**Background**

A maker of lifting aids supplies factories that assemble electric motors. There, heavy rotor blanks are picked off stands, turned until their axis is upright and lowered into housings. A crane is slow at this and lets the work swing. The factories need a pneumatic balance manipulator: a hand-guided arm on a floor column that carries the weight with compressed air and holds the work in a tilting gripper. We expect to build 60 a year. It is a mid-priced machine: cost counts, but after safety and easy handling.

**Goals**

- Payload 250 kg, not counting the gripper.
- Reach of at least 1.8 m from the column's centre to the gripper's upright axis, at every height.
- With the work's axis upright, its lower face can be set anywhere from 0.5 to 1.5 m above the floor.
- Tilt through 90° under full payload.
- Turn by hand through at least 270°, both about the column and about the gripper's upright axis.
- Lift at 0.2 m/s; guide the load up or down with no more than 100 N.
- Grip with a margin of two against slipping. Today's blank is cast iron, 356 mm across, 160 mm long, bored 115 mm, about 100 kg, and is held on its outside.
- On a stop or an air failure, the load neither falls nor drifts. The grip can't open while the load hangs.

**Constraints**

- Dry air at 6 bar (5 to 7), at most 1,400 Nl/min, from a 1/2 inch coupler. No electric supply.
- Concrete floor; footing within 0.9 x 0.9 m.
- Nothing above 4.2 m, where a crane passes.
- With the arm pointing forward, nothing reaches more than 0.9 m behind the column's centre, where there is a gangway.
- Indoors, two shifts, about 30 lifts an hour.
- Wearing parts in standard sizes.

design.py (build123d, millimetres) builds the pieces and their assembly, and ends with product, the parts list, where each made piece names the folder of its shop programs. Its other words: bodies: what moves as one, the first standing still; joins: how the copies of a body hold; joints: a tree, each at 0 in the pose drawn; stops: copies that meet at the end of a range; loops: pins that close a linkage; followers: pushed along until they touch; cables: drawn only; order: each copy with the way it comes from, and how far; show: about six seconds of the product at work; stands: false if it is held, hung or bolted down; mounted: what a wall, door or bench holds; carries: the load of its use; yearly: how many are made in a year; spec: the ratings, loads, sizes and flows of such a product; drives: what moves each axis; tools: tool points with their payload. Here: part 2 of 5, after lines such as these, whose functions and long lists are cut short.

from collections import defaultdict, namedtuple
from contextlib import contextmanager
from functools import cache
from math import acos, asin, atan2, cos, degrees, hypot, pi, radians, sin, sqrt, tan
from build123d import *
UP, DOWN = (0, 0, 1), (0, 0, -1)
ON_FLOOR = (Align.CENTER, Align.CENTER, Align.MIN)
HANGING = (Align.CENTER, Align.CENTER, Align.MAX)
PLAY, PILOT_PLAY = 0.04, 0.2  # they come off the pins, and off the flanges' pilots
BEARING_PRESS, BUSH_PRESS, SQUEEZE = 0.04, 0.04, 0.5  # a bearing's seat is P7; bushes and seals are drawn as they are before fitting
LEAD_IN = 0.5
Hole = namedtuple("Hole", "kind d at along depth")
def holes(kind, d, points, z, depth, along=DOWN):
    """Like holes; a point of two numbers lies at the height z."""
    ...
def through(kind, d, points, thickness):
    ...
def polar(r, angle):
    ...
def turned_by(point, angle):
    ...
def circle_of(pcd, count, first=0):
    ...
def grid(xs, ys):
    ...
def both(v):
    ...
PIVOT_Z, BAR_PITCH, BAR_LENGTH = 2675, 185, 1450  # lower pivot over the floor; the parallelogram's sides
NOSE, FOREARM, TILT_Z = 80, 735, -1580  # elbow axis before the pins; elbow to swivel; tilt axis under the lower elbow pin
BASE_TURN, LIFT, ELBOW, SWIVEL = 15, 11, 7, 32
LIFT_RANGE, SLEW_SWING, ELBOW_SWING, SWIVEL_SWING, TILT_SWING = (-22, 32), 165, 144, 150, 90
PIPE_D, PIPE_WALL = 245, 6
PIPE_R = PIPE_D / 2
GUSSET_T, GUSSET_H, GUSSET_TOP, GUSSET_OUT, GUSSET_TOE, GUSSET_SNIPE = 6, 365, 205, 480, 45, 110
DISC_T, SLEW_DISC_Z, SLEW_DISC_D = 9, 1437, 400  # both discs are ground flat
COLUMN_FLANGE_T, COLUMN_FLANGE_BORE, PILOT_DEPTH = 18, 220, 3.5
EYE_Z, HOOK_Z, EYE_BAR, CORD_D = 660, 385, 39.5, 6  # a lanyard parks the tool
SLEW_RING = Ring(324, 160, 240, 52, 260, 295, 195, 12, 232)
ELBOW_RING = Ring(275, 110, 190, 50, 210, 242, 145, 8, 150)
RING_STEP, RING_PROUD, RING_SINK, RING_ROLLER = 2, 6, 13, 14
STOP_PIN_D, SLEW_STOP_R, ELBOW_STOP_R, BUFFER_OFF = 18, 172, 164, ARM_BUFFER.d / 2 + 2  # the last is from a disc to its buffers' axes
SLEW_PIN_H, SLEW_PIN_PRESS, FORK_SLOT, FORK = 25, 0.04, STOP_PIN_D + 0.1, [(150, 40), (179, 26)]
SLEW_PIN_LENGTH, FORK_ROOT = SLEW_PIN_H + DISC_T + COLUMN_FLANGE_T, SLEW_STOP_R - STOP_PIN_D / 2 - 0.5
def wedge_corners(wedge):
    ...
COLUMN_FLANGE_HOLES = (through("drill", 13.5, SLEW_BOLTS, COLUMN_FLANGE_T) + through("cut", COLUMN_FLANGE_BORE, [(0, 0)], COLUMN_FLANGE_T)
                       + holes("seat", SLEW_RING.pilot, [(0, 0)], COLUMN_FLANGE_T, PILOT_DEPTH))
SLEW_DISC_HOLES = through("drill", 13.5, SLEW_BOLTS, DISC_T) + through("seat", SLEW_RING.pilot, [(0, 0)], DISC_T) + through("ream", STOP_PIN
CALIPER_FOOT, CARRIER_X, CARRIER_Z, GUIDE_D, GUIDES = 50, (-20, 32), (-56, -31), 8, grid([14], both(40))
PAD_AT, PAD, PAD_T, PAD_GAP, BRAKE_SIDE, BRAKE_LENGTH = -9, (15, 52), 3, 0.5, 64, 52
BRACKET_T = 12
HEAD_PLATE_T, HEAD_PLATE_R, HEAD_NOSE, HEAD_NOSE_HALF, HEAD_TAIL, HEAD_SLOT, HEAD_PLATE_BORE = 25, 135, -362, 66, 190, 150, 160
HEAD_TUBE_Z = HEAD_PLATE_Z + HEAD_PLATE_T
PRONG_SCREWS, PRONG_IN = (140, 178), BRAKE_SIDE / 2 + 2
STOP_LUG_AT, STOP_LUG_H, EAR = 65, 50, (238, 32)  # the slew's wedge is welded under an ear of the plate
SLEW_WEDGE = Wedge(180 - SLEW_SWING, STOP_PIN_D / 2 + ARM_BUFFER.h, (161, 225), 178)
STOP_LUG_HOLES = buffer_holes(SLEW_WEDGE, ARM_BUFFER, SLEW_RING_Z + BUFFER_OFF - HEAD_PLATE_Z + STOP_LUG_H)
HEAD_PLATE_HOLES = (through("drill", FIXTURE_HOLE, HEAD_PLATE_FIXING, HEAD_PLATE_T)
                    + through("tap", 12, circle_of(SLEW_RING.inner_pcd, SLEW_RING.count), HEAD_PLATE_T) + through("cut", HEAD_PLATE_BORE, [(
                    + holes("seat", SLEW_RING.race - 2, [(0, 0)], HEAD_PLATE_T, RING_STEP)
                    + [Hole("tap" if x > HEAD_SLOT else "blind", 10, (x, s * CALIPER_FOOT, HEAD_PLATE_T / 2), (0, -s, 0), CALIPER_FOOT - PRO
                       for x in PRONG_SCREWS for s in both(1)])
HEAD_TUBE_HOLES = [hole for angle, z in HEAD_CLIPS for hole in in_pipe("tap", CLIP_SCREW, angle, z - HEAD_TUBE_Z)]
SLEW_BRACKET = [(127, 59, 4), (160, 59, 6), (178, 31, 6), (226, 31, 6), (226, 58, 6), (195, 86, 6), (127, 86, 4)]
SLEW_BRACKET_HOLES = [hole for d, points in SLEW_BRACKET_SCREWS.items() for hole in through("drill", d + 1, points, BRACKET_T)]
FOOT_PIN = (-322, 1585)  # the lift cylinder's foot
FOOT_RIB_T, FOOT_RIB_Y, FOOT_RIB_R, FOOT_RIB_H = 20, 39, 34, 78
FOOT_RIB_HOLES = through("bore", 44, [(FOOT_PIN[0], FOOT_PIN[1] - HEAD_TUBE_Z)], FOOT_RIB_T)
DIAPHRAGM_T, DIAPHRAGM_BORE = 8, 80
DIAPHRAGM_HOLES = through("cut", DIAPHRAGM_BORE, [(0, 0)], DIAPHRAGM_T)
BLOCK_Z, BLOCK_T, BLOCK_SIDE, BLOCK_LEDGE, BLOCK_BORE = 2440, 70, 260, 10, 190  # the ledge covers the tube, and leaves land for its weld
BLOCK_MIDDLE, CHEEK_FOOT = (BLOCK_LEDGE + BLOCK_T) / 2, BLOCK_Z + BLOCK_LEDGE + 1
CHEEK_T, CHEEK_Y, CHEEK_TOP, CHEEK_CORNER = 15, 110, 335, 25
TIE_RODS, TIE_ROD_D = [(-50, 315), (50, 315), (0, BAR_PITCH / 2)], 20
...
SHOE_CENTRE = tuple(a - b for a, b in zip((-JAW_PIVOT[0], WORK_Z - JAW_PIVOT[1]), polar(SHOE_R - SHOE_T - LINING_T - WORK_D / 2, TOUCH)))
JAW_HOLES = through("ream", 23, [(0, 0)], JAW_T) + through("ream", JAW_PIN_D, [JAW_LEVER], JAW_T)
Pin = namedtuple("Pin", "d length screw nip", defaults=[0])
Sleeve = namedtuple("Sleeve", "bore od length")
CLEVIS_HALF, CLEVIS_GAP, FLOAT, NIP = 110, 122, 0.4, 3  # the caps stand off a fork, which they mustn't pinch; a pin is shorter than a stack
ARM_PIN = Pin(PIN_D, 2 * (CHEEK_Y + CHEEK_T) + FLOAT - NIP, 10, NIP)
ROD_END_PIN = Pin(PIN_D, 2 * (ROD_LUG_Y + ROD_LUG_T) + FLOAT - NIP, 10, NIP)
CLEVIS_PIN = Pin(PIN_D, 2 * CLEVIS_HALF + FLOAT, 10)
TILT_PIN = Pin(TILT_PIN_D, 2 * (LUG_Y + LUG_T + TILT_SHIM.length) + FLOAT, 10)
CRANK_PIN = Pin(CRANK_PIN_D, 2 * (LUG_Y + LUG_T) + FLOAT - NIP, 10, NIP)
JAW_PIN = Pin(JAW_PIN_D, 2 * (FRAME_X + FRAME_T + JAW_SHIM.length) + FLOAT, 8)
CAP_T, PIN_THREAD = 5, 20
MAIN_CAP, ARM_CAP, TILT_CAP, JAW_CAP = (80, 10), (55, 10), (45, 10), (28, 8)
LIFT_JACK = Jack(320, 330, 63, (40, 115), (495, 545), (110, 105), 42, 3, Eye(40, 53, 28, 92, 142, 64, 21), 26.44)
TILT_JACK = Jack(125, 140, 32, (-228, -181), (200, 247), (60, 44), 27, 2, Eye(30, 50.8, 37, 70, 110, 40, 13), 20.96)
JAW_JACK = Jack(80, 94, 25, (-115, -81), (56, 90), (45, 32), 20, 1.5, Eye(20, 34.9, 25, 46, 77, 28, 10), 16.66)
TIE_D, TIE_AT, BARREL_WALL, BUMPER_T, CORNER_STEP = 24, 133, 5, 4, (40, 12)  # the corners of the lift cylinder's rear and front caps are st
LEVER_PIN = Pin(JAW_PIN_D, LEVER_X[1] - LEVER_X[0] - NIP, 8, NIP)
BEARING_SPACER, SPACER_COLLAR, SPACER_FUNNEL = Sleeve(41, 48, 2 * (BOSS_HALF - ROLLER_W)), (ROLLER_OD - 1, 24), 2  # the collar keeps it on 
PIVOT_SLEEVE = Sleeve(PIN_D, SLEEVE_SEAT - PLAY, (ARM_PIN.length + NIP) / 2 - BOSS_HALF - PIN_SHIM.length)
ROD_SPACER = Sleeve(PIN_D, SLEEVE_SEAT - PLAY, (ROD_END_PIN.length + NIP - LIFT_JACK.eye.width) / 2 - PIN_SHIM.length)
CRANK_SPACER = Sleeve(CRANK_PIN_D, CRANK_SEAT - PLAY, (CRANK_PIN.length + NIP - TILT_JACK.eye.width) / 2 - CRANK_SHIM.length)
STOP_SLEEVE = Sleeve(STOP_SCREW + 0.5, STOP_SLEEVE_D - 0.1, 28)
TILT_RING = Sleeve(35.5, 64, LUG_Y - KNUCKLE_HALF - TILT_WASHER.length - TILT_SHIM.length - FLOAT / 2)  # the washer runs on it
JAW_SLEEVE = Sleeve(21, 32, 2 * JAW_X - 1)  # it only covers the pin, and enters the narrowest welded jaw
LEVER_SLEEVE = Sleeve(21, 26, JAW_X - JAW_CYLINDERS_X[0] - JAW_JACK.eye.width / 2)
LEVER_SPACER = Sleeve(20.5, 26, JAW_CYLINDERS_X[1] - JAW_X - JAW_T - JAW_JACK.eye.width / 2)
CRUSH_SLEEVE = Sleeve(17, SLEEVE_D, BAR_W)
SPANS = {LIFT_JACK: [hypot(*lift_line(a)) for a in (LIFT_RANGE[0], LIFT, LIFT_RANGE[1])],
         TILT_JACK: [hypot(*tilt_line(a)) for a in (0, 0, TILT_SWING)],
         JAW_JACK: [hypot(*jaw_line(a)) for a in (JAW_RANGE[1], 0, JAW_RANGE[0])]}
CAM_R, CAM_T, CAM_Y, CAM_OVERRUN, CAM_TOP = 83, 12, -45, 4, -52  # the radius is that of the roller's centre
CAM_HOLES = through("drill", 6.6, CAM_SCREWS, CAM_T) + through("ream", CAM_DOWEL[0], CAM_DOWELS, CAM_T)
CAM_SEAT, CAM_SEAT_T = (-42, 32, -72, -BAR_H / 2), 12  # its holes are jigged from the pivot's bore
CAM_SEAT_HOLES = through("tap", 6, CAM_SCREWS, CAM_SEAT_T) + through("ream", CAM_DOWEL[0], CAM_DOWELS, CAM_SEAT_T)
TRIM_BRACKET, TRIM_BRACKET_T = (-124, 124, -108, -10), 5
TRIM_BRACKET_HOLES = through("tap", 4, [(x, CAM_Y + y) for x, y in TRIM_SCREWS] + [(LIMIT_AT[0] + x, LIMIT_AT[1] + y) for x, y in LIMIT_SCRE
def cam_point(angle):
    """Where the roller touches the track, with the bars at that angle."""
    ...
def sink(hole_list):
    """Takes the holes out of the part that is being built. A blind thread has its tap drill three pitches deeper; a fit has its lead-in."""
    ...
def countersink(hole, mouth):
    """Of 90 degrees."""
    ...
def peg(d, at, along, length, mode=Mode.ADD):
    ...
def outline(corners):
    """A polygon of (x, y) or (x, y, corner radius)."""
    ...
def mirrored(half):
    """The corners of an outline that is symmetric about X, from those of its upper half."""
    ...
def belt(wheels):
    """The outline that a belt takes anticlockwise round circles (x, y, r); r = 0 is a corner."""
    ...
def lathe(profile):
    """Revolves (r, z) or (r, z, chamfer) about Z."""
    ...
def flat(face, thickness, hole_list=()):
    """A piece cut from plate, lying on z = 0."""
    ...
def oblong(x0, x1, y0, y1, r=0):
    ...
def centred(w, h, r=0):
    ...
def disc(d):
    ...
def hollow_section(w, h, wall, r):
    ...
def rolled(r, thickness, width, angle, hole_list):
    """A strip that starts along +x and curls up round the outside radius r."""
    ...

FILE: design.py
def make_gusset():
    return flat(outline([(PIPE_R + GUSSET_SNIPE, 0), (GUSSET_OUT, 0), (GUSSET_OUT, GUSSET_TOE), (GUSSET_TOP, GUSSET_H), (PIPE_R, GUSSET_H), (PIPE_R, GUSSET_SNIPE)]), GUSSET_T)


def column_flange_outline():
    with BuildSketch() as flange:
        Circle(SLEW_RING.od / 2)
        add(outline(mirrored(FORK)))
    return flange.sketch.face()


def make_column_flange():
    with BuildPart() as flange:
        extrude(column_flange_outline(), amount=COLUMN_FLANGE_T, dir=UP)
        with BuildSketch():
            with Locations((FORK_ROOT + FORK_SLOT, 0)):
                SlotOverall(2 * FORK_SLOT, FORK_SLOT)
        extrude(amount=COLUMN_FLANGE_T, mode=Mode.SUBTRACT)
        sink(COLUMN_FLANGE_HOLES)
    return flange.part


def make_slew_disc():
    return flat(disc(SLEW_DISC_D), DISC_T, SLEW_DISC_HOLES)


def spacer(sleeve):
    edge = min(LEAD_IN, sleeve.length / 6)
    with BuildPart() as ring:
        lathe([(sleeve.bore / 2, 0), (sleeve.od / 2, 0, edge), (sleeve.od / 2, sleeve.length, edge), (sleeve.bore / 2, sleeve.length)])
    return ring.part


# ==== Turning head
def make_head_plate():
    """Lies upside down: its top face takes the slewing ring."""
    with BuildPart() as plate:
        with BuildSketch():
            add(belt([(HEAD_NOSE, -HEAD_NOSE_HALF, 0), (0, 0, HEAD_PLATE_R), (HEAD_NOSE, HEAD_NOSE_HALF, 0)]))
            add(oblong(0, HEAD_TAIL, -CALIPER_FOOT, CALIPER_FOOT, 3))
            add(Rot(0, 0, -STOP_LUG_AT) * oblong(0, EAR[0], *both(EAR[1]), 6))
            add(oblong(HEAD_SLOT, HEAD_TAIL + BRAKE_SIDE, -PRONG_IN, PRONG_IN, 3), mode=Mode.SUBTRACT)  # room for the brake cylinder
        extrude(amount=HEAD_PLATE_T, dir=UP)
        sink(HEAD_PLATE_HOLES)
    return plate.part


def make_head_tube():
    with BuildPart() as tube:
        Cylinder(PIPE_R, BLOCK_Z - HEAD_TUBE_Z, align=ON_FLOOR)
        Cylinder(PIPE_R - PIPE_WALL, BLOCK_Z - HEAD_TUBE_Z, align=ON_FLOOR, mode=Mode.SUBTRACT)
        sink(HEAD_TUBE_HOLES)
    return tube.part


def make_head_diaphragm():
    return flat(disc(PIPE_D - 2 * PIPE_WALL - PILOT_PLAY), DIAPHRAGM_T, DIAPHRAGM_HOLES)


def make_stop_lug():
    """Its origin is on the slew axis."""
    return flat(outline([(*corner, 2) for corner in wedge_corners(SLEW_WEDGE)]), STOP_LUG_H, STOP_LUG_HOLES)


def make_foot_rib():
    x, heel = FOOT_PIN[0], -sqrt(PIPE_R ** 2 - FOOT_RIB_Y ** 2)
    return flat(belt([(x - FOOT_RIB_R, 0, 0), (heel, 0, 0), (heel, FOOT_RIB_H, 0), (x, FOOT_PIN[1] - HEAD_TUBE_Z, FOOT_RIB_R)]), FOOT_RIB_T, FOOT_RIB_HOLES)


def make_head_block():
    with BuildPart() as block:
        Box(BLOCK_SIDE, BLOCK_SIDE, BLOCK_LEDGE, align=ON_FLOOR)
        Box(BLOCK_SIDE, 2 * CHEEK_Y, BLOCK_T, align=ON_FLOOR)
        sink(BLOCK_HOLES)
    return block.part


def make_cabinet_saddle():
    with BuildPart() as saddle:
        with BuildSketch():
            add(oblong(-SADDLE_HALF, SADDLE_HALF, CABINET_AT[1], -SADDLE_REACH, 3))
            Circle(PIPE_R, mode=Mode.SUBTRACT)
        extrude(amount=SADDLE_T, dir=UP)
        sink(SADDLE_HOLES)
    return saddle.part


def make_cheek():
    side = [(PIPE_R, CHEEK_FOOT - PIVOT_Z), (PIPE_R, CHEEK_TOP - CHEEK_CORNER), (PIPE_R - CHEEK_CORNER, CHEEK_TOP)]
    return flat(outline(side + [(-x, z) for x, z in side[::-1]]), CHEEK_T, CHEEK_HOLES)


def make_cheek_rib():
    return flat(outline([(0, 0), (CHEEK_RIB_LENGTH, 0), (CHEEK_RIB_LENGTH, CHEEK_RIB_LOW), (0, CHEEK_RIB_HIGH, 3)]), CHEEK_RIB_T)


def end_threads(length, screw):
    return [Hole("blind", screw, (0, 0, s * length / 2), (0, 0, -s), PIN_THREAD) for s in both(1)]


def pin_shaft(pin, play=PLAY):
    r, half = (pin.d - play) / 2, pin.length / 2
    with BuildPart() as shaft:
        lathe([(0, -half), (r, -half, 2 * LEAD_IN), (r, half, 2 * LEAD_IN), (0, half)])
        sink(end_threads(pin.length, pin.screw))
    return shaft.part


TIE_ROD = Pin(TIE_ROD_D, 2 * CHEEK_Y, 8)
CLEARANCE = {4: 4.5, 6: 6.6, 8: 9, 10: 11, 12: 13.5}


def end_washer(cap):
    d, screw = cap
    with BuildPart() as washer:
        lathe([(CLEARANCE[screw] / 2, 0), (d / 2, 0), (d / 2, CAP_T, 1.5), (CLEARANCE[screw] / 2, CAP_T)])
    return washer.part


def make_slew_stop_pin():
    r = (STOP_PIN_D + SLEW_PIN_PRESS) / 2
    with BuildPart() as pin:
        lathe([(0, 0), (r, 0, 2 * LEAD_IN), (r, SLEW_PIN_LENGTH, 2 * LEAD_IN), (0, SLEW_PIN_LENGTH)])
    return pin.part


def make_stop_pin():
    return spacer(Sleeve(STOP_SCREW, STOP_PIN_D, STOP_PIN_H))


def make_stop_sleeve():
    return spacer(STOP_SLEEVE)


def make_trim_bracket():
    return flat(oblong(*TRIM_BRACKET, 4), TRIM_BRACKET_T, TRIM_BRACKET_HOLES)


def make_slew_bracket():
    return flat(outline(SLEW_BRACKET), BRACKET_T, SLEW_BRACKET_HOLES)


# ==== Parallelogram
def bar(tail, hole_list):
    with BuildPart() as tube:
        extrude(Plane.YZ.offset(-BAR_LENGTH - BAR_END) * hollow_section(BAR_W, BAR_H, BAR_WALL, BAR_R), amount=BAR_LENGTH + BAR_END + tail, dir=(1, 0, 0))
        sink(hole_list)
    return tube.part


def make_lower_bar():
    return bar(TAIL, LOWER_BAR_HOLES)


def make_upper_bar():
    return bar(BAR_END, UPPER_BAR_HOLES)


def make_bar_cap():
    return flat(centred(BAR_W - BAR_WALL, BAR_H - BAR_WALL, BAR_R - BAR_WALL / 2), BAR_CAP_T, BAR_CAP_HOLES)


def make_pivot_boss():
    seat, groove = ROLLER_SEAT / 2, CIRCLIP_GROOVE / 2
    half = [(BOSS_D / 2, BOSS_HALF, LEAD_IN), (seat, BOSS_HALF, 2 * LEAD_IN), (seat, CIRCLIP_Z + CIRCLIP_SLOT), (groove, CIRCLIP_Z + CIRCLIP_SLOT), (groove, CIRCLIP_Z), (seat, CIRCLIP_Z)]
    with BuildPart() as boss:
        lathe(half + [(r, -z, *edge) for r, z, *edge in half[::-1]])
    return boss.part


def make_bar_doubler():
    with BuildPart() as doubler:
        extrude(oblong(*DOUBLER, -BAR_H / 2, BAR_H / 2, 3), amount=DOUBLER_T, dir=UP)
        sink(DOUBLER_HOLES)
        countersink(DOUBLER_HOLES[0], DOUBLER_HOLES[0].d + 2 * DOUBLER_BEVEL)
    return doubler.part


def make_rod_pad():
    return flat(centred(ROD_PAD_LENGTH, BAR_W, 3), ROD_PAD_T)


def make_rod_lug():
    top = -ROD_PIN[1] - BAR_H / 2 - ROD_PAD_T
    return flat(outline([(-ROD_LUG_TIP, -ROD_LUG_BELOW, 6), (ROD_LUG_TIP, -ROD_LUG_BELOW, 6), (ROD_LUG_TOP, top), (-ROD_LUG_TOP, top)]), ROD_LUG_T, ROD_LUG_HOLES)


def cam_outline():
    """Its origin is the pivot; the track is six arcs, and one of them ends over the roller."""
    low, high = LIFT_RANGE[0] - CAM_OVERRUN, LIFT_RANGE[1] + CAM_OVERRUN
    track = [cam_point(a) for a in [low + (LIFT - low) * k / 8 for k in range(8)] + [LIFT + (high - LIFT) * k / 4 for k in range(5)]]
    with BuildSketch() as cam:
        with BuildLine():
            for k in range(0, len(track) - 1, 2):
                ThreePointArc(*track[k:k + 3])
            Polyline(track[-1], (track[-1].X, CAM_TOP), (track[0].X, CAM_TOP), track[0])
        make_face()
    return cam.sketch.face()


def make_balance_cam():
    return flat(cam_outline(), CAM_T, CAM_HOLES)


def make_cam_seat():
    return flat(oblong(*CAM_SEAT, 2), CAM_SEAT_T, CAM_SEAT_HOLES)


def make_tail_weight():
    return flat(outline([(*polar(WEIGHT_SIDE / sqrt(2), a), 3) for a in range(0, 360, 90)]), WEIGHT_T, WEIGHT_HOLES)


# ==== Elbow head
def make_elbow_side():
    return flat(outline([(ELBOW_FRONT, ELBOW_LOW), (ELBOW_SNIPE, ELBOW_LOW), (ELBOW_REAR, ELBOW_LOW + 57, 5), (ELBOW_REAR, BAR_PITCH + 5, 5),
                         (ELBOW_SNIPE, ELBOW_TOP), (ELBOW_FRONT, ELBOW_TOP)]), ELBOW_SIDE_T, ELBOW_SIDE_HOLES)


def make_elbow_front():
    return flat(oblong(-ELBOW_Y, ELBOW_Y, ELBOW_LOW, ELBOW_TOP - ELBOW_LID_T), ELBOW_FRONT_T)


def make_elbow_lid():
    return flat(oblong(ELBOW_FRONT, ELBOW_SNIPE, -ELBOW_Y, ELBOW_Y), ELBOW_LID_T)


def make_elbow_flange():
    """Lies upside down: its top face takes the disc and the ring."""
    return flat(disc(ELBOW_RING.od), ELBOW_FLANGE_T, ELBOW_FLANGE_HOLES)


def make_elbow_disc():
    return flat(disc(ELBOW_DISC_D), DISC_T, ELBOW_DISC_HOLES)


# ==== Forearm
def square_tube(start, end, start_mitre=0, end_mitre=0, hole_list=()):
    """Along X; a positive mitre leaves the top face further toward +x."""
    ends = [(x + z * tan(radians(mitre)), z) for x, mitre, z in ((start, start_mitre, -TUBE), (end, end_mitre, -TUBE), (end, end_mitre, TUBE), (start, start_mitre, TUBE))]
    with BuildPart() as tube:
        extrude(Plane.YZ.offset(start - TUBE) * hollow_section(TUBE, TUBE, TUBE_WALL, TUBE_R), amount=end - start + 2 * TUBE, dir=(1, 0, 0))
        extrude(Plane.XZ * outline(ends), amount=TUBE, both=True, mode=Mode.INTERSECT)
        if hole_list:
            sink(hole_list)
    return tube.part


MITRE = 22.5
FORE_TUBE = (KNEE - FOREARM, ROOT[1], -MITRE, 0)
KNEE_TUBE = (-KNEE * sqrt(2), 0, -MITRE, MITRE)
DROP_TUBE = (SWIVEL_Z + FLANGE_T - FORE_Z + KNEE, 0, 0, MITRE)


def make_forearm_tube():
    return square_tube(*FORE_TUBE, FORE_TUBE_HOLES)


def make_knee_tube():
    return square_tube(*KNEE_TUBE)


def make_drop_tube():
    return square_tube(*DROP_TUBE)


def make_knee_plate():
    """Its origin is where the axes of the level and the upright tube cross."""
    h, skew = TUBE / 2, TUBE / 2 * tan(radians(MITRE))
    return flat(outline([(KNEE_PLATE_BACK, -h, 3), (KNEE_PLATE_BACK, h, 3), (KNEE - skew, h), (-h, skew - KNEE), (-h, -KNEE_PLATE_DOWN, 3), (h, -KNEE_PLATE_DOWN, 3),
                         (h, -KNEE - skew), (KNEE + skew, -h)]), KNEE_PLATE_T)


def make_root_top():
    return flat(oblong(*ROOT, -TUBE / 2, TUBE / 2), ROOT_TOP_T, ROOT_TOP_HOLES)


def make_root_bottom():
    return flat(oblong(*ROOT, -TUBE / 2, TUBE / 2), ROOT_T, ROOT_BOTTOM_HOLES)


def make_root_end():
    return flat(oblong(-TUBE / 2, TUBE / 2, -TUBE / 2 - ROOT_T, TUBE / 2 + ROOT_TOP_T), ROOT_T)


def make_nut_plate():
    return flat(centred(*NUT_PLATE[:2], 3), NUT_PLATE[2], NUT_PLATE_HOLES)


def make_forearm_hub(stock=0):
    """The stock lies on the ring's land until the hub is welded."""
    pilot = (ELBOW_RING.bore - PILOT_PLAY) / 2
    with BuildPart() as hub:
        lathe([(HUB_BORE / 2, 0), (HUB_D / 2, 0, 1), (HUB_D / 2, HUB_T + stock, LEAD_IN + stock), (pilot, HUB_T + stock), (pilot, HUB_T + HUB_PILOT, 1), (HUB_BORE / 2, HUB_T + HUB_PILOT)])
        sink(HUB_HOLES)
    return hub.part


def make_elbow_bracket():
    return flat(outline(ELBOW_BRACKET), BRACKET_T, ELBOW_BRACKET_HOLES)


def make_elbow_stop_foot():
    """Its origin is on the elbow's axis, as is the lug's."""
    return flat(outline(mirrored(ELBOW_FOOT)), ELBOW_FOOT_T, ELBOW_FOOT_HOLES)


def make_elbow_stop_lug():
    with BuildPart() as lug:
        with BuildSketch():
            add(outline(wedge_corners(ELBOW_WEDGE)))
            Circle(ELBOW_RING.od / 2 + ELBOW_LUG_GAP, mode=Mode.SUBTRACT)
        extrude(amount=ELBOW_LUG_H, dir=UP)
        sink(ELBOW_LUG_HOLES)
    return lug.part


# ==== Tool swivel
def tube_flange(pilot_d, hole_list):
    pilot = (pilot_d - PILOT_PLAY) / 2
    with BuildPart() as flange:
        lathe([(FLANGE_BORE / 2, 0), (FLANGE_D / 2, 0, 1), (FLANGE_D / 2, FLANGE_T, 1), (pilot, FLANGE_T), (pilot, FLANGE_T + FLANGE_PILOT, LEAD_IN),
               (FLANGE_BORE / 2, FLANGE_T + FLANGE_PILOT)])
        sink(hole_list)
    return flange.part


def make_forearm_flange():
    return tube_flange(TAPER_OD, FORE_FLANGE_HOLES)


def make_post_flange():
    return tube_flange(SPINDLE_RECESS, POST_FLANGE_HOLES)


def make_swivel_housing():
    seat, waist, r = TAPER_SEAT / 2, HOUSING_WAIST / 2, HOUSING_D / 2
    with BuildPart() as housing:
        lathe([(seat, 0, 1), (seat, UPPER_SEAT), (waist, UPPER_SEAT), (waist, LOWER_SEAT), (seat, LOWER_SEAT), (seat, -HOUSING_LENGTH, 1), (r, -HOUSING_LENGTH, 1),
               (r, -FLANGE_T, 2), (FLANGE_D / 2, -FLANGE_T, 1), (FLANGE_D / 2, 0, 1)])
        with BuildSketch(Plane.YZ.offset(HOUSING_FLAT)):
            with Locations((0, SWIVEL_BLOCK_Z)):
                RectangleRounded(*SWIVEL_POCKET)
        extrude(amount=SWIVEL_BLOCK[2], mode=Mode.SUBTRACT)
        sink(HOUSING_HOLES)
    return housing.part

def make_swivel_spindle():
    """M60 x 2 for a KM12 locknut, with the slot for its tab washer."""
    r, shoulder, foot = TAPER_BORE / 2, LOWER_SEAT - TAPER_T, SPINDLE_FLANGE_Z - SPINDLE_FLANGE_T
    with BuildPart() as spindle:
        lathe([(0, SPINDLE_TOP), (r, SPINDLE_TOP, 1.5), (r, SPINDLE_RELIEF[0]), (r - 1.5, SPINDLE_RELIEF[0]), (r - 1.5, SPINDLE_RELIEF[1]), (r, SPINDLE_RELIEF[1]),
               (r, shoulder), (SEAL_D / 2, shoulder, 1.5), (SEAL_D / 2, SPINDLE_FLANGE_Z, 2), (FLANGE_D / 2, SPINDLE_FLANGE_Z, 1), (FLANGE_D / 2, foot, 1),
               (SPINDLE_RECESS / 2, foot, LEAD_IN), (SPINDLE_RECESS / 2, foot + PILOT_DEPTH), (0, foot + PILOT_DEPTH)])
        with BuildSketch(Plane.XY.offset(SPINDLE_TOP)):
            with Locations((r + TAB_W - TAB_DEPTH, 0)):
                SlotOverall(2 * TAB_W, TAB_W)
        extrude(amount=SPINDLE_RELIEF[0] - SPINDLE_TOP, mode=Mode.SUBTRACT)
        sink(SPINDLE_HOLES)
    return spindle.part


def swivel_foot_outline():
    with BuildSketch() as foot:
        add(oblong(SWIVEL_FOOT[0], FLANGE_D / 2, *both(SWIVEL_FOOT[1]), 4))
        Circle(FLANGE_D / 2 - 1, mode=Mode.INTERSECT)
    return foot.sketch.face()


def swivel_wedge_outline():
    return outline([(*corner, 1) for corner in wedge_corners(SWIVEL_WEDGE)])


def make_swivel_lug():
    """Its origin is on the swivel's axis."""
    with BuildPart() as lug:
        extrude(swivel_foot_outline(), amount=SWIVEL_FOOT_T, dir=UP)
        extrude(swivel_wedge_outline(), amount=SWIVEL_LUG_H, dir=UP)
        sink(SWIVEL_FOOT_HOLES + SWIVEL_BUFFER_HOLES)
    return lug.part


def make_swivel_stop():
    return flat(centred(*SWIVEL_BLOCK[:2], SWIVEL_BLOCK_R), SWIVEL_BLOCK[2], SWIVEL_BLOCK_HOLES)


# ==== Post, handle and boxes
def make_post():
    with BuildPart() as post:
        extrude(Plane.XY.offset(POST_TOP) * hollow_section(TUBE, TUBE, TUBE_WALL, TUBE_R), amount=POST_TOP - TILT_Z - KNUCKLE_H, dir=DOWN)
        sink(POST_HOLES)
    return post.part


def make_knuckle():
    return flat(belt([(TUBE / 2, KNUCKLE_H, 0), (-TUBE / 2, KNUCKLE_H, 0), (0, 0, TUBE / 2)]), TUBE, KNUCKLE_SPOTS + KNUCKLE_HOLES)


def make_trunnion_pad():
    return flat(centred(*TRUNNION_PAD[:2]), TRUNNION_PAD[2], TRUNNION_PAD_HOLES)


def make_trunnion_plate():
    w, h = TRUNNION_PAD[0] / 2, TRUNNION_PAD[1] / 2
    return flat(belt([(w, -h, 0), (w, h, 0), (-TUBE / 2, h, 0), (TRUNNION[0], 0, TRUNNION_NOSE), (-TUBE / 2, -h, 0)]), TRUNNION_PLATE_T, TRUNNION_PLATE_HOLES)


def handle_corners():
    return [(u, -y, 0) for u, y in HANDLE[::-1]] + [(u, y, 0) for u, y in HANDLE]


def make_handle():
    with BuildPart() as handle:
        with BuildLine() as path:
            FilletPolyline(*handle_corners(), radius=HANDLE_BEND)
        with BuildSketch(Plane(origin=handle_corners()[0], z_dir=(-1, 0, 0))):
            Circle(HANDLE_D / 2)
            Circle(HANDLE_D / 2 - HANDLE_WALL, mode=Mode.SUBTRACT)
        sweep(path=path.wire())
    return handle.part


def make_handle_pad():
    """Its top face lies on the post's strips."""
    with BuildPart() as pad:
        Box(*HANDLE_PAD, align=ON_FLOOR)
        with Locations((0, 0, HANDLE_PAD[2])):
            Box(HANDLE_PAD[0], HANDLE_D + 0.2, HANDLE_SLOT, align=HANGING, mode=Mode.SUBTRACT)
        sink(HANDLE_PAD_HOLES)
    return pad.part


def make_handle_strip():
    return flat(centred(*HANDLE_STRIP[:2], 3), HANDLE_STRIP[2], HANDLE_STRIP_HOLES)


def make_handle_stub():
    """The handle's axis is Z."""
    with BuildPart() as stub:
        with BuildSketch(Plane.YZ.offset(STUB_ENDS[0])):
            Circle(STUB_D / 2)
            Circle(STUB_D / 2 - STUB_WALL, mode=Mode.SUBTRACT)
        extrude(amount=STUB_ENDS[1] - STUB_ENDS[0])
        Cylinder(HANDLE_D / 2, 2 * STUB_D, mode=Mode.SUBTRACT)
    return stub.part


def bend_section(x, z, start):
    """A quarter ring of the sheet round (x, z), from the angle start."""
    arcs = [Edge.make_three_point_arc(*[Vector(x, z) + Vector(*polar(r, start + a)) for a in (0, 45, 90)]) for r in (SHEET_R, SHEET_R + SHEET_T)]
    return Face(Wire([*arcs, *[Edge.make_line(arcs[0] @ k, arcs[1] @ k) for k in (0, 1)]]))


def tray(box, hole_list):
    """A folded box, open at the top; its ends close the corners over its sides, and the sides carry the lips."""
    turn = SHEET_R + SHEET_T
    a, b, rim = box.w / 2 - turn, box.h / 2 - turn, box.d - turn * bool(box.lip)
    with BuildPart() as sheet:
        Box(2 * a, 2 * b, SHEET_T, align=ON_FLOOR)
        for quarter, out, along, wing, top in ((0, a, b, SHEET_R - SHEET_GAP, rim), (90, b, a, turn, box.d), (180, a, b, SHEET_R - SHEET_GAP, rim), (270, b, a, turn, box.d)):
            across = Plane.XZ.rotated((0, 0, quarter))
            extrude(across * bend_section(out, turn, -90), amount=along, both=True)
            extrude(across * oblong(out + SHEET_R, out + turn, turn, turn + 1), amount=along, both=True)
            extrude(across * oblong(out + SHEET_R, out + turn, turn + 1, top), amount=along + wing, both=True)
            if top < box.d:
                extrude(across * bend_section(out, rim, 0), amount=along + wing, both=True)
                extrude(across * oblong(out + turn - box.lip, out, box.d - SHEET_T, box.d), amount=along + wing, both=True)
        sink(hole_list)
    return sheet.part


def make_cabinet():
    return tray(CABINET, CABINET_HOLES)


def make_cabinet_door():
    return tray(DOOR, DOOR_HOLES)


def make_cabinet_plate():
    return flat(centred(*CABINET_PLATE, 5), PLATE_T, CABINET_PLATE_HOLES)


def make_tool_box():
    return tray(TOOL_BOX, TOOL_BOX_HOLES)


def make_tool_box_lid():
    return flat(centred(TOOL_BOX.w, TOOL_BOX.h, 3), SHEET_T, TOOL_LID_HOLES)


def make_tool_box_plate():
    return flat(centred(*TOOL_PLATE, 5), PLATE_T, TOOL_PLATE_HOLES)


def make_button_box():
    return tray(BUTTON_BOX, BUTTON_BOX_HOLES)


def make_left_button_lid():
    return flat(centred(BUTTON_BOX.w, BUTTON_BOX.h, 3), SHEET_T, LEFT_LID_HOLES)


def make_right_button_lid():
    return flat(centred(BUTTON_BOX.w, BUTTON_BOX.h, 3), SHEET_T, RIGHT_LID_HOLES)


# ==== Tong
def on_slope(along, under):
    """A point of the tong's side: along the jaw cylinder from its trunnion, and under its axis."""
    y, z = turned_by((-under, -along), JAW_LEAN)
    return JAW_TRUNNION[0] + y, JAW_TRUNNION[1] + z


def make_crank_lug():
    low = DECK_Z + DECK_T
    return flat(belt([(LUG_FOOT[0], low, 0), (LUG_FOOT[1], low, 0), (0, 0, LUG_BACK), (*CRANK, LUG_NOSE)]), LUG_T, LUG_HOLES)


def make_crank_web():
    return flat(oblong(-LUG_Y, LUG_Y, *WEB_Z), WEB_T)


def make_tong_deck():
    return flat(centred(2 * (FRAME_X + FRAME_T), 2 * DECK_HALF, 3), DECK_T, DECK_HOLES)


SHOULDER = on_slope(MOUNT_HALF + 4, FOOT_H + MOUNT_T)


def make_tong_frame():
    top = SHOULDER[0] - (DECK_Z - SHOULDER[1]) * tan(radians(JAW_LEAN))
    right = [(FRAME_CROTCH, FRAME_LOW, 0), (*JAW_PIVOT, FRAME_EYE), (*SHOULDER, 0), (top, DECK_Z, 0)]
    return flat(belt(right + [(-y, z, r) for y, z, r in right[::-1]]), FRAME_T, FRAME_HOLES)


def make_cylinder_mount():
    return flat(oblong(*MOUNT_X, -MOUNT_HALF, MOUNT_HALF, 4), MOUNT_T, MOUNT_HOLES)


def make_shin_plate():
    return flat(centred(2 * FRAME_X, SHIN_LENGTH), SHIN_T)


def make_trunnion_foot():
    end, root = FOOT_SCREWS[1] + 9, FOOT_SCREWS[1] - 9
    return flat(belt([(-end, 0, 0), (end, 0, 0), (end, FOOT_EAR, 0), (root, FOOT_EAR, 0), (0, FOOT_H, 19), (-root, FOOT_EAR, 0), (-end, FOOT_EAR, 0)]), FOOT_T, FOOT_HOLES)


def make_fender():
    return flat(centred(*FENDER[:2], 3), FENDER[2], FENDER_HOLES)


def make_rest_seat():
    return flat(centred(2 * (FRAME_X + FRAME_T), REST[1], 3), SEAT_T, SEAT_HOLES)


def make_work_rest():
    return flat(centred(*REST[:2], 5), REST[2], REST_HOLES)


REST_LINING_HOLES = through("cut", 15, REST_SCREWS + [(0, 0)], LINING_T)


def make_rest_lining():
    return flat(centred(*REST[:2], 5), LINING_T, REST_LINING_HOLES)


def on_shoe(r, angle):
    return Vector(*SHOE_CENTRE) + Vector(*polar(r, angle))


def make_jaw_plate():
    with BuildPart() as jaw:
        with BuildSketch() as side:
            with BuildLine():
                ThreePointArc(*JAW_BACK)
                Line(JAW_BACK[2], on_shoe(SHOE_R, SHOE_ARC[0]))
                ThreePointArc(*[on_shoe(SHOE_R, a) for a in (SHOE_ARC[0], TOUCH, SHOE_ARC[1])])
                Polyline(on_shoe(SHOE_R, SHOE_ARC[1]), polar(JAW_HUB - 1, 160), (JAW_HUB, 0), JAW_BACK[0])
            make_face()
            add(belt([(0, 0, JAW_HUB), (*JAW_LEVER, JAW_EYE)]))
            fillet(side.vertices().sort_by_distance((JAW_BACK[0][0] + 4, -JAW_HUB - 4, 0))[0], JAW_THROAT)
        extrude(amount=JAW_T, dir=UP)
        sink(JAW_HOLES)
    return jaw.part


def make_jaw_shoe():
    return rolled(SHOE_R, SHOE_T, 2 * (JAW_X + JAW_T), SHOE_SWEEP, SHOE_HOLES)


def make_jaw_lining():
    with BuildPart() as lining:
        add(rolled(SHOE_R - SHOE_T, LINING_T, 2 * (JAW_X + JAW_T), SHOE_SWEEP, JAW_LINING_HOLES))
        for hole in JAW_LINING_HOLES:
            countersink(hole, SUNK_HEAD + 2 * LINING_SINK)
    return lining.part


# ==== Pins, caps and sleeves
def make_arm_pin():
    return pin_shaft(ARM_PIN)


def make_clevis_pin():
    return pin_shaft(CLEVIS_PIN)


def make_rod_end_pin():
    return pin_shaft(ROD_END_PIN)


def make_tilt_pin():
    return pin_shaft(TILT_PIN)


def make_crank_pin():
    return pin_shaft(CRANK_PIN)


def make_jaw_pin():
    return pin_shaft(JAW_PIN)


def make_lever_pin():
    return pin_shaft(LEVER_PIN)


def make_cheek_tie_rod():
    return pin_shaft(TIE_ROD, 0)


def make_main_pin_cap():
    return end_washer(MAIN_CAP)


def make_pin_cap():
    return end_washer(ARM_CAP)


def make_tilt_pin_cap():
    return end_washer(TILT_CAP)


def make_jaw_pin_cap():
    return end_washer(JAW_CAP)


def make_bearing_spacer():
    (bore, od, length), (collar, wide) = BEARING_SPACER, SPACER_COLLAR
    half = [(bore / 2, 0, SPACER_FUNNEL), (od / 2, 0, LEAD_IN), (od / 2, (length - wide) / 2), (collar / 2, (length - wide) / 2, 1)]
    with BuildPart() as sleeve:
        lathe(half + [(r, length - z, *edge) for r, z, *edge in half[::-1]])
    return sleeve.part


def make_pivot_sleeve():
    return spacer(PIVOT_SLEEVE)


def make_rod_spacer():
    return spacer(ROD_SPACER)


def make_crank_spacer():
    return spacer(CRANK_SPACER)


def make_tilt_ring():
    return spacer(TILT_RING)


def make_jaw_sleeve():
    return spacer(JAW_SLEEVE)


def make_lever_sleeve():
    return spacer(LEVER_SLEEVE)


def make_lever_spacer():
    return spacer(LEVER_SPACER)


def make_crush_sleeve():
    return spacer(CRUSH_SLEEVE)


# ==== Bought: fasteners
CAP_HEAD = {4: (7, 3), 5: (8.5, 4), 6: (10, 5), 8: (13, 6), 10: (16, 8), 12: (18, 10), 16: (24, 14)}  # ISO 4762: head, key
BUTTON_HEAD = {4: (7.6, 2.2, 2.5), 6: (10.5, 3.3, 4), 8: (14, 4.4, 5), 10: (17.5, 5.5, 6)}  # ISO 7380: head, height, key
NUT = {10: (16, 8.4), 16: (24, 14.8), 20: (30, 18)}  # ISO 4032: across flats, height
WASHER = {6: (6.4, 12, 1.6), 16: (17, 30, 3), 20: (21, 37, 3)}  # ISO 7089


def hexagon(across, z, height, mode=Mode.ADD):
    corners = circle_of(across / cos(radians(30)), 6)
    extrude(Plane.XY.offset(z) * outline(corners), amount=height, dir=UP, mode=mode)


def make_cap_screw(d, length):
    head, key = CAP_HEAD[d]
    with BuildPart() as screw:
        lathe([(0, -length), (d / 2, -length, 0.5), (d / 2, 0), (head / 2, 0), (head / 2, d, d / 10), (0, d)])
        hexagon(key, 0.45 * d, d, Mode.SUBTRACT)
    return screw.part


def make_button_screw(d, length):
    head, high, key = BUTTON_HEAD[d]
    with BuildPart() as screw:
        lathe([(0, -length), (d / 2, -length, 0.5), (d / 2, 0), (head / 2, 0), (head / 2, 0.2 * high), (0.42 * head, 0.6 * high), (0.24 * head, high), (0, high)])
        hexagon(key, 0.4 * high, high, Mode.SUBTRACT)
    return screw.part


def make_sunk_screw(d, length):
    with BuildPart() as screw:
        lathe([(0, -length), (d / 2, -length, 0.4), (d / 2, (d - SUNK_HEAD) / 2), (SUNK_HEAD / 2, 0), (0, 0)])
        hexagon(2.5, -1.8, 2, Mode.SUBTRACT)
    return screw.part


def make_clinch_nut():
    with BuildPart() as nut:
        lathe([(2, -0.9), (CLINCH_HOLE / 2, -0.9), (CLINCH_HOLE / 2, 0), (3.95, 0), (3.95, 2), (2, 2)])
    return nut.part


def make_nut(d, across, height):
    with BuildPart() as nut:
        hexagon(across, 0, height)
        peg(d, (0, 0, 0), UP, height, Mode.SUBTRACT)
    return nut.part


def make_nylon_nut():
    across, height = NUT[16]
    with BuildPart() as nut:
        add(make_nut(16, across, height))
        lathe([(8, height), (11.3, height), (11.3, 19.6, 1.7), (8, 19.6)])
    return nut.part


def make_dome_nut():
    with BuildPart() as nut:
        hexagon(16, 0, 8)
        peg(15.2, (0, 0, 8), UP, 4.4)
        with Locations((0, 0, 12.4)):
            Sphere(7.6, arc_size1=0, align=ON_FLOOR)
        peg(10, (0, 0, 0), UP, 12, Mode.SUBTRACT)
    return nut.part


def make_ring(bore, od, height):
    with BuildPart() as ring:
        lathe([(bore / 2, 0), (od / 2, 0), (od / 2, height), (bore / 2, height)])
    return ring.part


def make_bush(bore, od, length):
    return make_ring(bore, od + BUSH_PRESS, length)


def make_stud(d, low, high):
    with BuildPart() as stud:
        lathe([(0, low), (d / 2, low, d / 12), (d / 2, high, d / 12), (0, high)])
    return stud.part


def make_set_screw(d, length):
    with BuildPart() as screw:
        lathe([(0, -length), (d / 2, -length, 0.6), (d / 2, 0), (0, 0)])
        hexagon(d / 2, -0.38 * length, length, Mode.SUBTRACT)
    return screw.part


def make_buffer(sizes):
    r, (_, h, stud, length) = sizes.d / 2, sizes
    with BuildPart() as buffer:
        lathe([(0, -length), (stud / 2, -length, 0.6), (stud / 2, 0), (r, 0), (r, 2), (r - 1, h / 2), (r, h - 2), (r, h, LEAD_IN), (0, h)])
    return buffer.part


def make_circlip():
    """It is drawn sprung into its groove, and thins toward its lugs."""
    r, eye = CIRCLIP_GROOVE / 2, CIRCLIP_LUG / 2
    eyes = [polar(r - eye - LEAD_IN, a) for a in both(degrees(asin((CIRCLIP_GAP / 2 + eye) / (r - eye))))]
    with BuildPart() as clip:
        with BuildSketch():
            Circle(r)
            with Locations((0.2 * CIRCLIP_BACK, 0)):
                Circle(r - 0.8 * CIRCLIP_BACK, mode=Mode.SUBTRACT)
            Rectangle(CIRCLIP_GROOVE, CIRCLIP_GAP + CIRCLIP_LUG, align=(Align.MIN, Align.CENTER), mode=Mode.SUBTRACT)
            with Locations(*eyes):
                Circle(eye)
                Circle(CIRCLIP_HOLE / 2, mode=Mode.SUBTRACT)
        extrude(amount=CIRCLIP_T)
    return clip.part


def make_grease_nipple():
    with BuildPart() as nipple:
        lathe([(0, -5.5), (3, -5.5, 0.5), (3, 3), (2.4, 5.5), (3.25, 8), (2, 10.5), (0, 10.5)])
        hexagon(7, 0, 3)
    return nipple.part


def make_eye_bolt():
    with BuildPart() as bolt:
        lathe([(0, -17), (5, -17, 0.6), (5, 0), (12.5, 0), (10, 8), (0, 8)])
        with Locations(Location((0, 0, 22), (0, 90, 0))):
            Torus(17.5, 5)
    return bolt.part


def make_snap_hook():
    # Its gate is drawn shut, as part of the loop
    with BuildPart() as hook:
        loop = Plane.YZ * belt([(0, -14, 9), (0, -75, 20)]).outer_wire()
        sweep(Plane(origin=loop @ 0, z_dir=loop % 0) * disc(10), path=loop)
    return hook.part


def make_lanyard():
    """A cord that is knotted round the eye bolt at the origin, and round the hook below."""
    knot, low = 5 + CORD_D / 2, HOOK_Z - EYE_Z - 5
    with BuildPart() as lanyard:
        with Locations(*[Location((0, 0, z), (90, 0, 0)) for z in (0, low)]):
            Torus(knot, CORD_D / 2)
        peg(CORD_D - 0.5, (0, 0, low + knot), UP, -low - 2 * knot)
    return lanyard.part


def make_grommet():
    r = GROMMET_D / 2
    with BuildPart() as grommet:
        lathe([(r - 2, -DECK_T), (r + SQUEEZE / 2, -DECK_T, 0.8), (r + SQUEEZE / 2, 0), (r + 2.5, 0), (r + 2.5, 2, 0.8), (r - 2, 2, 0.5)])
    return grommet.part


def make_blanking_plug():
    with BuildPart() as plug:
        lathe([(0, -8), (2, -8, 0.4), (2, 0), (3, 0), (3, 8, 0.5), (0, 8)])
    return plug.part


def make_tube_plug():
    with BuildPart() as plug:
        r = HANDLE_D / 2 - HANDLE_WALL
        lathe([(0, -12), (r + SQUEEZE, -12, 1.5), (r + SQUEEZE, -3), (r, -3), (r, 0), (HANDLE_D / 2, 0), (HANDLE_D / 2, 5, 3), (0, 5)])
    return plug.part


# ==== Bought: bearings
def plug_hole(ring):
    return Hole("thread", 12, (*polar(ring.od / 2, ring.plug_at), ring.height / 2), (*polar(-1, ring.plug_at), 0), 13)


def outer_ring_holes(ring):
    bolts = circle_of(ring.outer_pcd, ring.count)
    if ring == SLEW_RING:
        return holes("thread", 12, bolts, 0, 28, UP) + [plug_hole(ring)]
    return holes("drill", 20, bolts, ring.height, RING_SINK) + through("drill", 13.5, bolts, ring.height) + [plug_hole(ring)]


def make_outer_ring(ring):
    """The V is the rollers' track; the pilot stands under z = 0."""
    r, v, mid, pilot = ring.race / 2 + 0.25, RING_ROLLER / sqrt(2), ring.height / 2, (ring.pilot - PILOT_PLAY) / 2
    with BuildPart() as outer:
        lathe([(r, -DISC_T - FLANGE_PILOT), (pilot, -DISC_T - FLANGE_PILOT, 1), (pilot, 0), (ring.od / 2, 0, 1), (ring.od / 2, ring.height, 1), (r, ring.height),
               (r, mid + v), (r + v, mid), (r, mid - v)])
        sink(outer_ring_holes(ring))
    return outer.part


def inner_bolts(ring):
    return circle_of(ring.inner_pcd, ring.count, 0 if ring == SLEW_RING else 22.5)


def make_inner_ring(ring):
    # The row of crossed rollers is one ridge
    r, v, mid, top = ring.race / 2, RING_ROLLER / sqrt(2), ring.height / 2, ring.height + RING_PROUD
    with BuildPart() as inner:
        lathe([(ring.bore / 2, RING_STEP), (r - 0.25, RING_STEP), (r - 0.25, mid - v), (r, mid - v), (r + v, mid), (r, mid + v), (r - 0.25, mid + v), (r - 0.25, ring.height),
               (r - 1 - PILOT_PLAY / 2, ring.height), (r - 1 - PILOT_PLAY / 2, top, LEAD_IN), (ring.bore / 2, top, 1)])
        sink(holes("drill", 20, inner_bolts(ring), RING_STEP, RING_SINK, UP) + through("drill", 13.5, inner_bolts(ring), top))
    return inner.part


ROLLER_RACES, ROLLER_RIB = (49, 60), 4


def make_roller_outer():
    r = ROLLER_RACES[1] / 2
    with BuildPart() as ring:
        lathe([(r - 2, 0), (ROLLER_OD / 2, 0, 0.6), (ROLLER_OD / 2, ROLLER_W, 0.6), (r - 2, ROLLER_W), (r - 2, ROLLER_W - ROLLER_RIB), (r, ROLLER_W - ROLLER_RIB),
               (r, ROLLER_RIB), (r - 2, ROLLER_RIB)])
    return ring.part


def make_roller_inner():
    # The rollers are one ridge
    r, tip, rib = ROLLER_RACES[0] / 2, ROLLER_RACES[1] / 2 - 0.015, ROLLER_RIB + 0.04
    with BuildPart() as ring:
        lathe([(PIN_D / 2, 0, 0.6), (r, 0), (r, rib), (tip, rib), (tip, ROLLER_W - rib), (r, ROLLER_W - rib), (r, ROLLER_W), (PIN_D / 2, ROLLER_W, 0.6)])
    return ring.part


TAPER_TRACK, TAPER_SLOPE = 39.5, tan(radians(16))


def make_taper_cup():
    with BuildPart() as cup:
        lathe([(TAPER_TRACK, 0), (TAPER_OD / 2, 0, 1), (TAPER_OD / 2, TAPER_CUP), (TAPER_TRACK + TAPER_CUP * TAPER_SLOPE, TAPER_CUP)])
    return cup.part


def make_taper_cone():
    # The rollers are one cone
    low, high = 3, TAPER_T - 4
    with BuildPart() as cone:
        lathe([(TAPER_BORE / 2, 0), (35, 0), (35, low), (TAPER_TRACK - 0.04 + low * TAPER_SLOPE, low), (TAPER_TRACK - 0.04 + high * TAPER_SLOPE, high), (39.5, high),
               (39.5, TAPER_T), (TAPER_BORE / 2, TAPER_T, 1)])
    return cone.part


def make_lip_seal():
    with BuildPart() as seal:
        lathe([(SEAL_D / 2 + 1, 0), (TAPER_OD / 2, 0), (TAPER_OD / 2, SEAL_W, LEAD_IN), (TAPER_OD / 2 - 2.5, SEAL_W), (TAPER_OD / 2 - 2.5, 2.5), (SEAL_D / 2 + 3, 2.5),
               (SEAL_D / 2 + 3, 8), (SEAL_D / 2 + 1, 8), (SEAL_D / 2, 7), (SEAL_D / 2, 6)])
    return seal.part


def make_locknut():
    with BuildPart() as nut:
        lathe([(TAPER_BORE / 2, 0), (LOCKNUT_D / 2, 0, 3), (LOCKNUT_D / 2, LOCKNUT_T), (TAPER_BORE / 2, LOCKNUT_T)])
        with PolarLocations(LOCKNUT_D / 2, 4):
            Box(6, 7, 2 * LOCKNUT_T, mode=Mode.SUBTRACT)
    return nut.part


def make_tab_washer():
    with BuildPart() as washer:
        with BuildSketch():
            Circle(LOCKNUT_D / 2 - 1)
            with PolarLocations(LOCKNUT_D / 2, 17):
                Rectangle(6, 6.5)
            Circle(TAPER_BORE / 2 + 0.2, mode=Mode.SUBTRACT)
            with Locations((TAPER_BORE / 2, 0)):
                Rectangle(4, TAB_W - 2)
        extrude(amount=TAB_WASHER_T)
        with Locations((LOCKNUT_D / 2 - 0.75, 0, TAB_WASHER_T)):
            Box(TAB_WASHER_T, 6.5, 6, align=ON_FLOOR)  # the tab that is bent up into the nut
    return washer.part


# ==== Bought: air cylinders
SPIGOT, PORT_DEPTH, SEAL_GROOVE = 6, 10, (3, 6)


def piston_room(jack):
    """Where the piston's back lies when drawn in, its thickness, and the length of the stop tube in the front cap."""
    pad = BUMPER_T * (jack == LIFT_JACK)
    spare = jack.front[0] - jack.rear[1] - 2 * (SPIGOT + pad) - (SPANS[jack][2] - SPANS[jack][0])
    thick = min(spare, 20 + jack.bore / 5)
    return jack.rear[1] + SPIGOT + pad, thick, spare - thick


def port_of(jack, end):
    side = {LIFT_JACK.rear: -45, LIFT_JACK.front: 25}.get(end, 18 if jack == TILT_JACK else 0)
    return Hole("thread", jack.port, (-jack.side / 2, side, sum(end) / 2), (1, 0, 0), PORT_DEPTH)


SENSE_PORT = Hole("thread", 9.73, (LIFT_JACK.side / 2, -80, sum(LIFT_JACK.rear) / 2), (-1, 0, 0), PORT_DEPTH)  # a G1/8 gauge port toward the column

def end_cap(jack, end, inward):
    """A square cap with its spigot, cushion chamber, port, cushion needle and tie-rod or screw holes."""
    face, port = end[inward > 0], port_of(jack, end)
    tie = TIE_AT if jack == LIFT_JACK else 0.385 * jack.side
    with BuildPart() as cap:
        extrude(Plane.XY.offset(end[0]) * centred(jack.side, jack.side, 6), amount=end[1] - end[0], dir=UP)
        peg(jack.bore, (0, 0, face), (0, 0, inward), SPIGOT)
        chamber = 0.62 * jack.bore if jack == LIFT_JACK else jack.rod + 12
        peg(chamber, (0, 0, face + inward * SPIGOT), (0, 0, -inward), SPIGOT + 0.65 * (end[1] - end[0]), Mode.SUBTRACT)
        sink([port, port._replace(d=0.55 * jack.port, depth=jack.side / 2)])
        needle = (-port.at[1], port.at[2] + 8 * inward) if jack == TILT_JACK else (0.2 * jack.side + port.at[1] * 0.3, port.at[2])
        peg(10, (-jack.side / 2, *needle), (1, 0, 0), 3, Mode.SUBTRACT)
        peg(5, (0.5 - jack.side / 2, *needle), (1, 0, 0), 3)
        if jack == LIFT_JACK:
            corners = [Pos(*p) * centred(2 * (jack.side / 2 - tie) + 24, 2 * (jack.side / 2 - tie) + 24) - disc(jack.bore + 2 * BARREL_WALL + 2) for p in grid(both(tie), both(tie))]
            extrude([Pos(0, 0, end[1]) * corner.face() for corner in corners], amount=CORNER_STEP[inward < 0], dir=DOWN, mode=Mode.SUBTRACT)
            sink(holes("drill", TIE_D, grid(both(tie), both(tie)), end[1], end[1] - end[0]))
            extrude(Plane.XY.offset(face + inward * 1.5) * Face(Wire.make_circle(jack.bore), [Wire.make_circle(jack.bore / 2 - 2.4)]) & Plane.XY.offset(face + inward * 1.5) * disc(jack.bore),
                    amount=3, dir=(0, 0, inward), mode=Mode.SUBTRACT)  # O-ring groove
        else:
            sink(holes("drill", jack.side / 7, grid(both(tie), both(tie)), end[inward < 0], 3, (0, 0, inward)))
    return cap.part


def make_rear_cap(jack):
    with BuildPart() as cap:
        add(end_cap(jack, jack.rear, 1))
        if jack == LIFT_JACK:
            sink([SENSE_PORT, SENSE_PORT._replace(d=5, depth=jack.side / 2)])
        else:
            with BuildSketch(Plane.XY.offset(jack.rear[0])):
                with PolarLocations(0.345 * jack.side, 8):
                    RegularPolygon(0.12 * jack.side, 6, rotation=30)
            extrude(amount=4, mode=Mode.SUBTRACT)  # the die casting's honeycomb
    return cap.part


def make_front_cap(jack):
    nose, stop = jack.front[1] + jack.boss[1], piston_room(jack)[2]
    with BuildPart() as cap:
        add(end_cap(jack, jack.front, -1))
        peg(jack.boss[0], (0, 0, jack.front[1]), UP, jack.boss[1])
        if stop > 0.01:
            peg(jack.rod + 30, (0, 0, jack.front[0] - SPIGOT), DOWN, stop)
            peg(jack.rod + 12, (0, 0, jack.front[0] - SPIGOT), DOWN, stop, Mode.SUBTRACT)
        peg(jack.rod + 0.1, (0, 0, nose), DOWN, nose - jack.front[0], Mode.SUBTRACT)
        peg(jack.rod + 8, (0, 0, nose - 3), DOWN, 8, Mode.SUBTRACT)  # seat of the rod seal
        if jack == LIFT_JACK:
            peg(jack.rod + 8, (0, 0, nose - 20), DOWN, 80, Mode.SUBTRACT)  # seat of the rod bush
    return cap.part


def barrel_section(jack):
    """Round on the lift cylinder; the others have four lobes for the screws, and ribs with sensor grooves."""
    with BuildSketch() as section:
        Circle(jack.bore / 2 + BARREL_WALL * (1 if jack == LIFT_JACK else 0.8))
        if jack != LIFT_JACK:
            with PolarLocations(0, 2, 45, 180):
                SlotCenterToCenter(0.77 * sqrt(2) * jack.side, 0.19 * jack.side)
            for turn in (0, 90):
                with Locations(*[turned_by((0, y * jack.side), turn) for y in both(0.27)]):
                    Rectangle(0.96 * jack.side, 0.1 * jack.side, rotation=turn)
                with Locations(*[turned_by(p, turn) for p in grid(both(0.48 * jack.side), both(0.27 * jack.side))]):
                    Rectangle(8, 4, rotation=turn, mode=Mode.SUBTRACT)
    return section.sketch.face()


def make_barrel(jack):
    with BuildPart() as barrel:
        extrude(Plane.XY.offset(jack.rear[1]) * barrel_section(jack), amount=jack.front[0] - jack.rear[1], dir=UP)
        peg(jack.bore, (0, 0, jack.rear[1]), UP, jack.front[0] - jack.rear[1], Mode.SUBTRACT)
    return barrel.part


TRUNNIONS = {TILT_JACK: (159.5, 36, 25, 105), JAW_JACK: (110, 26, 20, 75)}  # ISO 15552 MT4: width (160 h14 and 110), height, pin, reach


def make_trunnion(jack):
    wide, high, pin, reach = TRUNNIONS[jack]
    with BuildPart() as band:
        extrude(centred(jack.side + 6, wide, 8), amount=high / 2, both=True)
        peg(pin - PLAY, (0, -reach, 0), (0, 1, 0), 2 * reach)
        extrude(barrel_section(jack), amount=high, both=True, mode=Mode.SUBTRACT)
        peg(jack.bore, (0, 0, -high), UP, 2 * high, Mode.SUBTRACT)
        if jack == TILT_JACK:
            with Locations((-jack.side / 2, 0, 0)):
                Box(40, 0.55 * jack.side, high - 14, mode=Mode.SUBTRACT)  # two clamp screws span its front
    return band.part


def make_clevis():
    with BuildPart() as clevis:
        ear = belt([(45, LIFT_JACK.rear[0], 0), (-45, LIFT_JACK.rear[0], 0), (0, 0, 42)])
        extrude(Plane.XZ * ear, amount=CLEVIS_HALF, both=True)
        with Locations((0, 0, LIFT_JACK.rear[0] - 2)):
            Box(200, CLEVIS_GAP, 200, align=HANGING, mode=Mode.SUBTRACT)
        peg(PIN_D, (0, -CLEVIS_HALF, 0), (0, 1, 0), 2 * CLEVIS_HALF, Mode.SUBTRACT)
    return clevis.part


TIE_FOOT, TIE_TOP = LIFT_JACK.rear[1] - CORNER_STEP[0], LIFT_JACK.front[1] - CORNER_STEP[1]


def make_tie_rod():
    with BuildPart() as rod:
        lathe([(0, LIFT_JACK.rear[0]), (TIE_D / 2, LIFT_JACK.rear[0]), (TIE_D / 2, TIE_TOP), (0, TIE_TOP)])
        hexagon(36, TIE_TOP, CORNER_STEP[1] + 2)
    return rod.part


def rod_thread(jack):
    """From the rod's shoulder to its tip, when drawn in."""
    shoulder = SPANS[jack][0] - jack.eye.reach - jack.eye.nut - 3
    return shoulder, shoulder + jack.eye.nut + 3 + 1.3 * jack.thread


def seal_heights(jack):
    back, thick, _ = piston_room(jack)
    return back + 3, back + thick - 3 - SEAL_GROOVE[1]


ROD_FLATS = {TILT_JACK: (27, 16), JAW_JACK: (22, 12)}  # for the spanner: across, and long


def make_piston_rod(jack):
    (back, thick, _), (shoulder, tip), r = piston_room(jack), rod_thread(jack), jack.bore / 2 - 0.2
    deep, wide = r + 0.2 - SEAL_GROOVE[0], SEAL_GROOVE[1]
    grooves = [p for z in seal_heights(jack) for p in ((r, z), (deep, z), (deep, z + wide), (r, z + wide))]
    dish = [(0.8 * r, back + thick), (0.8 * r, back + 14), (jack.rod, back + 14), (jack.rod, back + thick)] if jack == LIFT_JACK else []
    with BuildPart() as rod:
        lathe([(0, back), (r, back), *grooves, (r, back + thick), *dish, (jack.rod / 2, back + thick), (jack.rod / 2, shoulder, 1), (jack.thread / 2, shoulder), (jack.thread / 2, tip, 1), (0, tip)])
        if jack in ROD_FLATS:
            across, long = ROD_FLATS[jack]
            with Locations(*[(x, 0, shoulder) for x in both(across)]):
                Box(across, jack.rod, long, align=HANGING, mode=Mode.SUBTRACT)
    return rod.part


def make_piston_seal(jack):
    r, wide = jack.bore / 2, SEAL_GROOVE[1]
    with BuildPart() as seal:
        lathe([(r - SEAL_GROOVE[0], 0.5), (r + SQUEEZE, 0.5, 1.2), (r + SQUEEZE, wide - 0.5, 1.2), (r - SEAL_GROOVE[0], wide - 0.5)])
    return seal.part


def make_rod_seal(jack):
    r = jack.rod / 2
    with BuildPart() as seal:
        lathe([(r - SQUEEZE - 0.2, 0), (r + 1.5, 0), (r + 2, 2), (r + 2.5, 0), (r + 4, 0), (r + 4, 8), (r, 8), (r - SQUEEZE - 0.2, 5)])
    return seal.part


def make_end_seal():
    return make_ring(LIFT_JACK.bore - 4.8, LIFT_JACK.bore + 2 * SQUEEZE, 2.4)


def make_bumper():
    return make_ring(264, 300, BUMPER_T)


def make_rod_bush():
    return make_ring(LIFT_JACK.rod + 0.06, LIFT_JACK.rod + 8, 80)


def make_jam_nut(jack):
    return make_nut(jack.thread, jack.eye.shank + 1, jack.eye.nut)


def make_rod_eye(jack):
    """The ball's centre is the origin, its bore runs along Y."""
    eye = jack.eye
    with BuildPart() as body:
        peg(eye.head, (0, -0.36 * eye.width, 0), (0, 1, 0), 0.72 * eye.width)
        lathe([(0, -eye.reach), (eye.shank / 2, -eye.reach, 1), (eye.shank / 2, -0.75 * eye.head), (0.35 * eye.width, -0.42 * eye.head), (0, -0.42 * eye.head)])
        hexagon(eye.shank + 1, -eye.reach + 1, eye.nut)
        peg(jack.thread, (0, 0, -eye.reach), UP, 1.3 * jack.thread + 4, Mode.SUBTRACT)
        Sphere(eye.ball / 2 + 0.03, mode=Mode.SUBTRACT)
    return body.part


def make_rod_ball(jack):
    eye = jack.eye
    with BuildPart() as ball:
        Sphere(eye.ball / 2)
        Box(eye.head, eye.width, eye.head, mode=Mode.INTERSECT)
        peg(eye.bore, (0, -eye.width, 0), (0, 1, 0), 2 * eye.width, Mode.SUBTRACT)
    return ball.part


Elbow = namedtuple("Elbow", "thread tube high reach pilot screws", defaults=[0, ()])  # a throttle has a 4 mm port too, on the side of its tube (1) or opposite (-1)
LIFT_ELBOW = FILTER_ELBOW = Elbow(TILT_JACK.port, 12, 18, 28)
JAW_ELBOW, BRAKE_ELBOW, SENSE_ELBOW = Elbow(JAW_JACK.port, 6, 12, 22, 1), Elbow(SENSE_PORT.d, 6, 12, 20), Elbow(SENSE_PORT.d, 4, 11, 18)
TILT_CHECK, JAW_CHECK = Elbow(TILT_JACK.port, 8, 14, 26, 1, both(1)), JAW_ELBOW._replace(pilot=-1, screws=(1,))


def pilot_height(fitting):
    return fitting.high + fitting.tube / 2 + 7
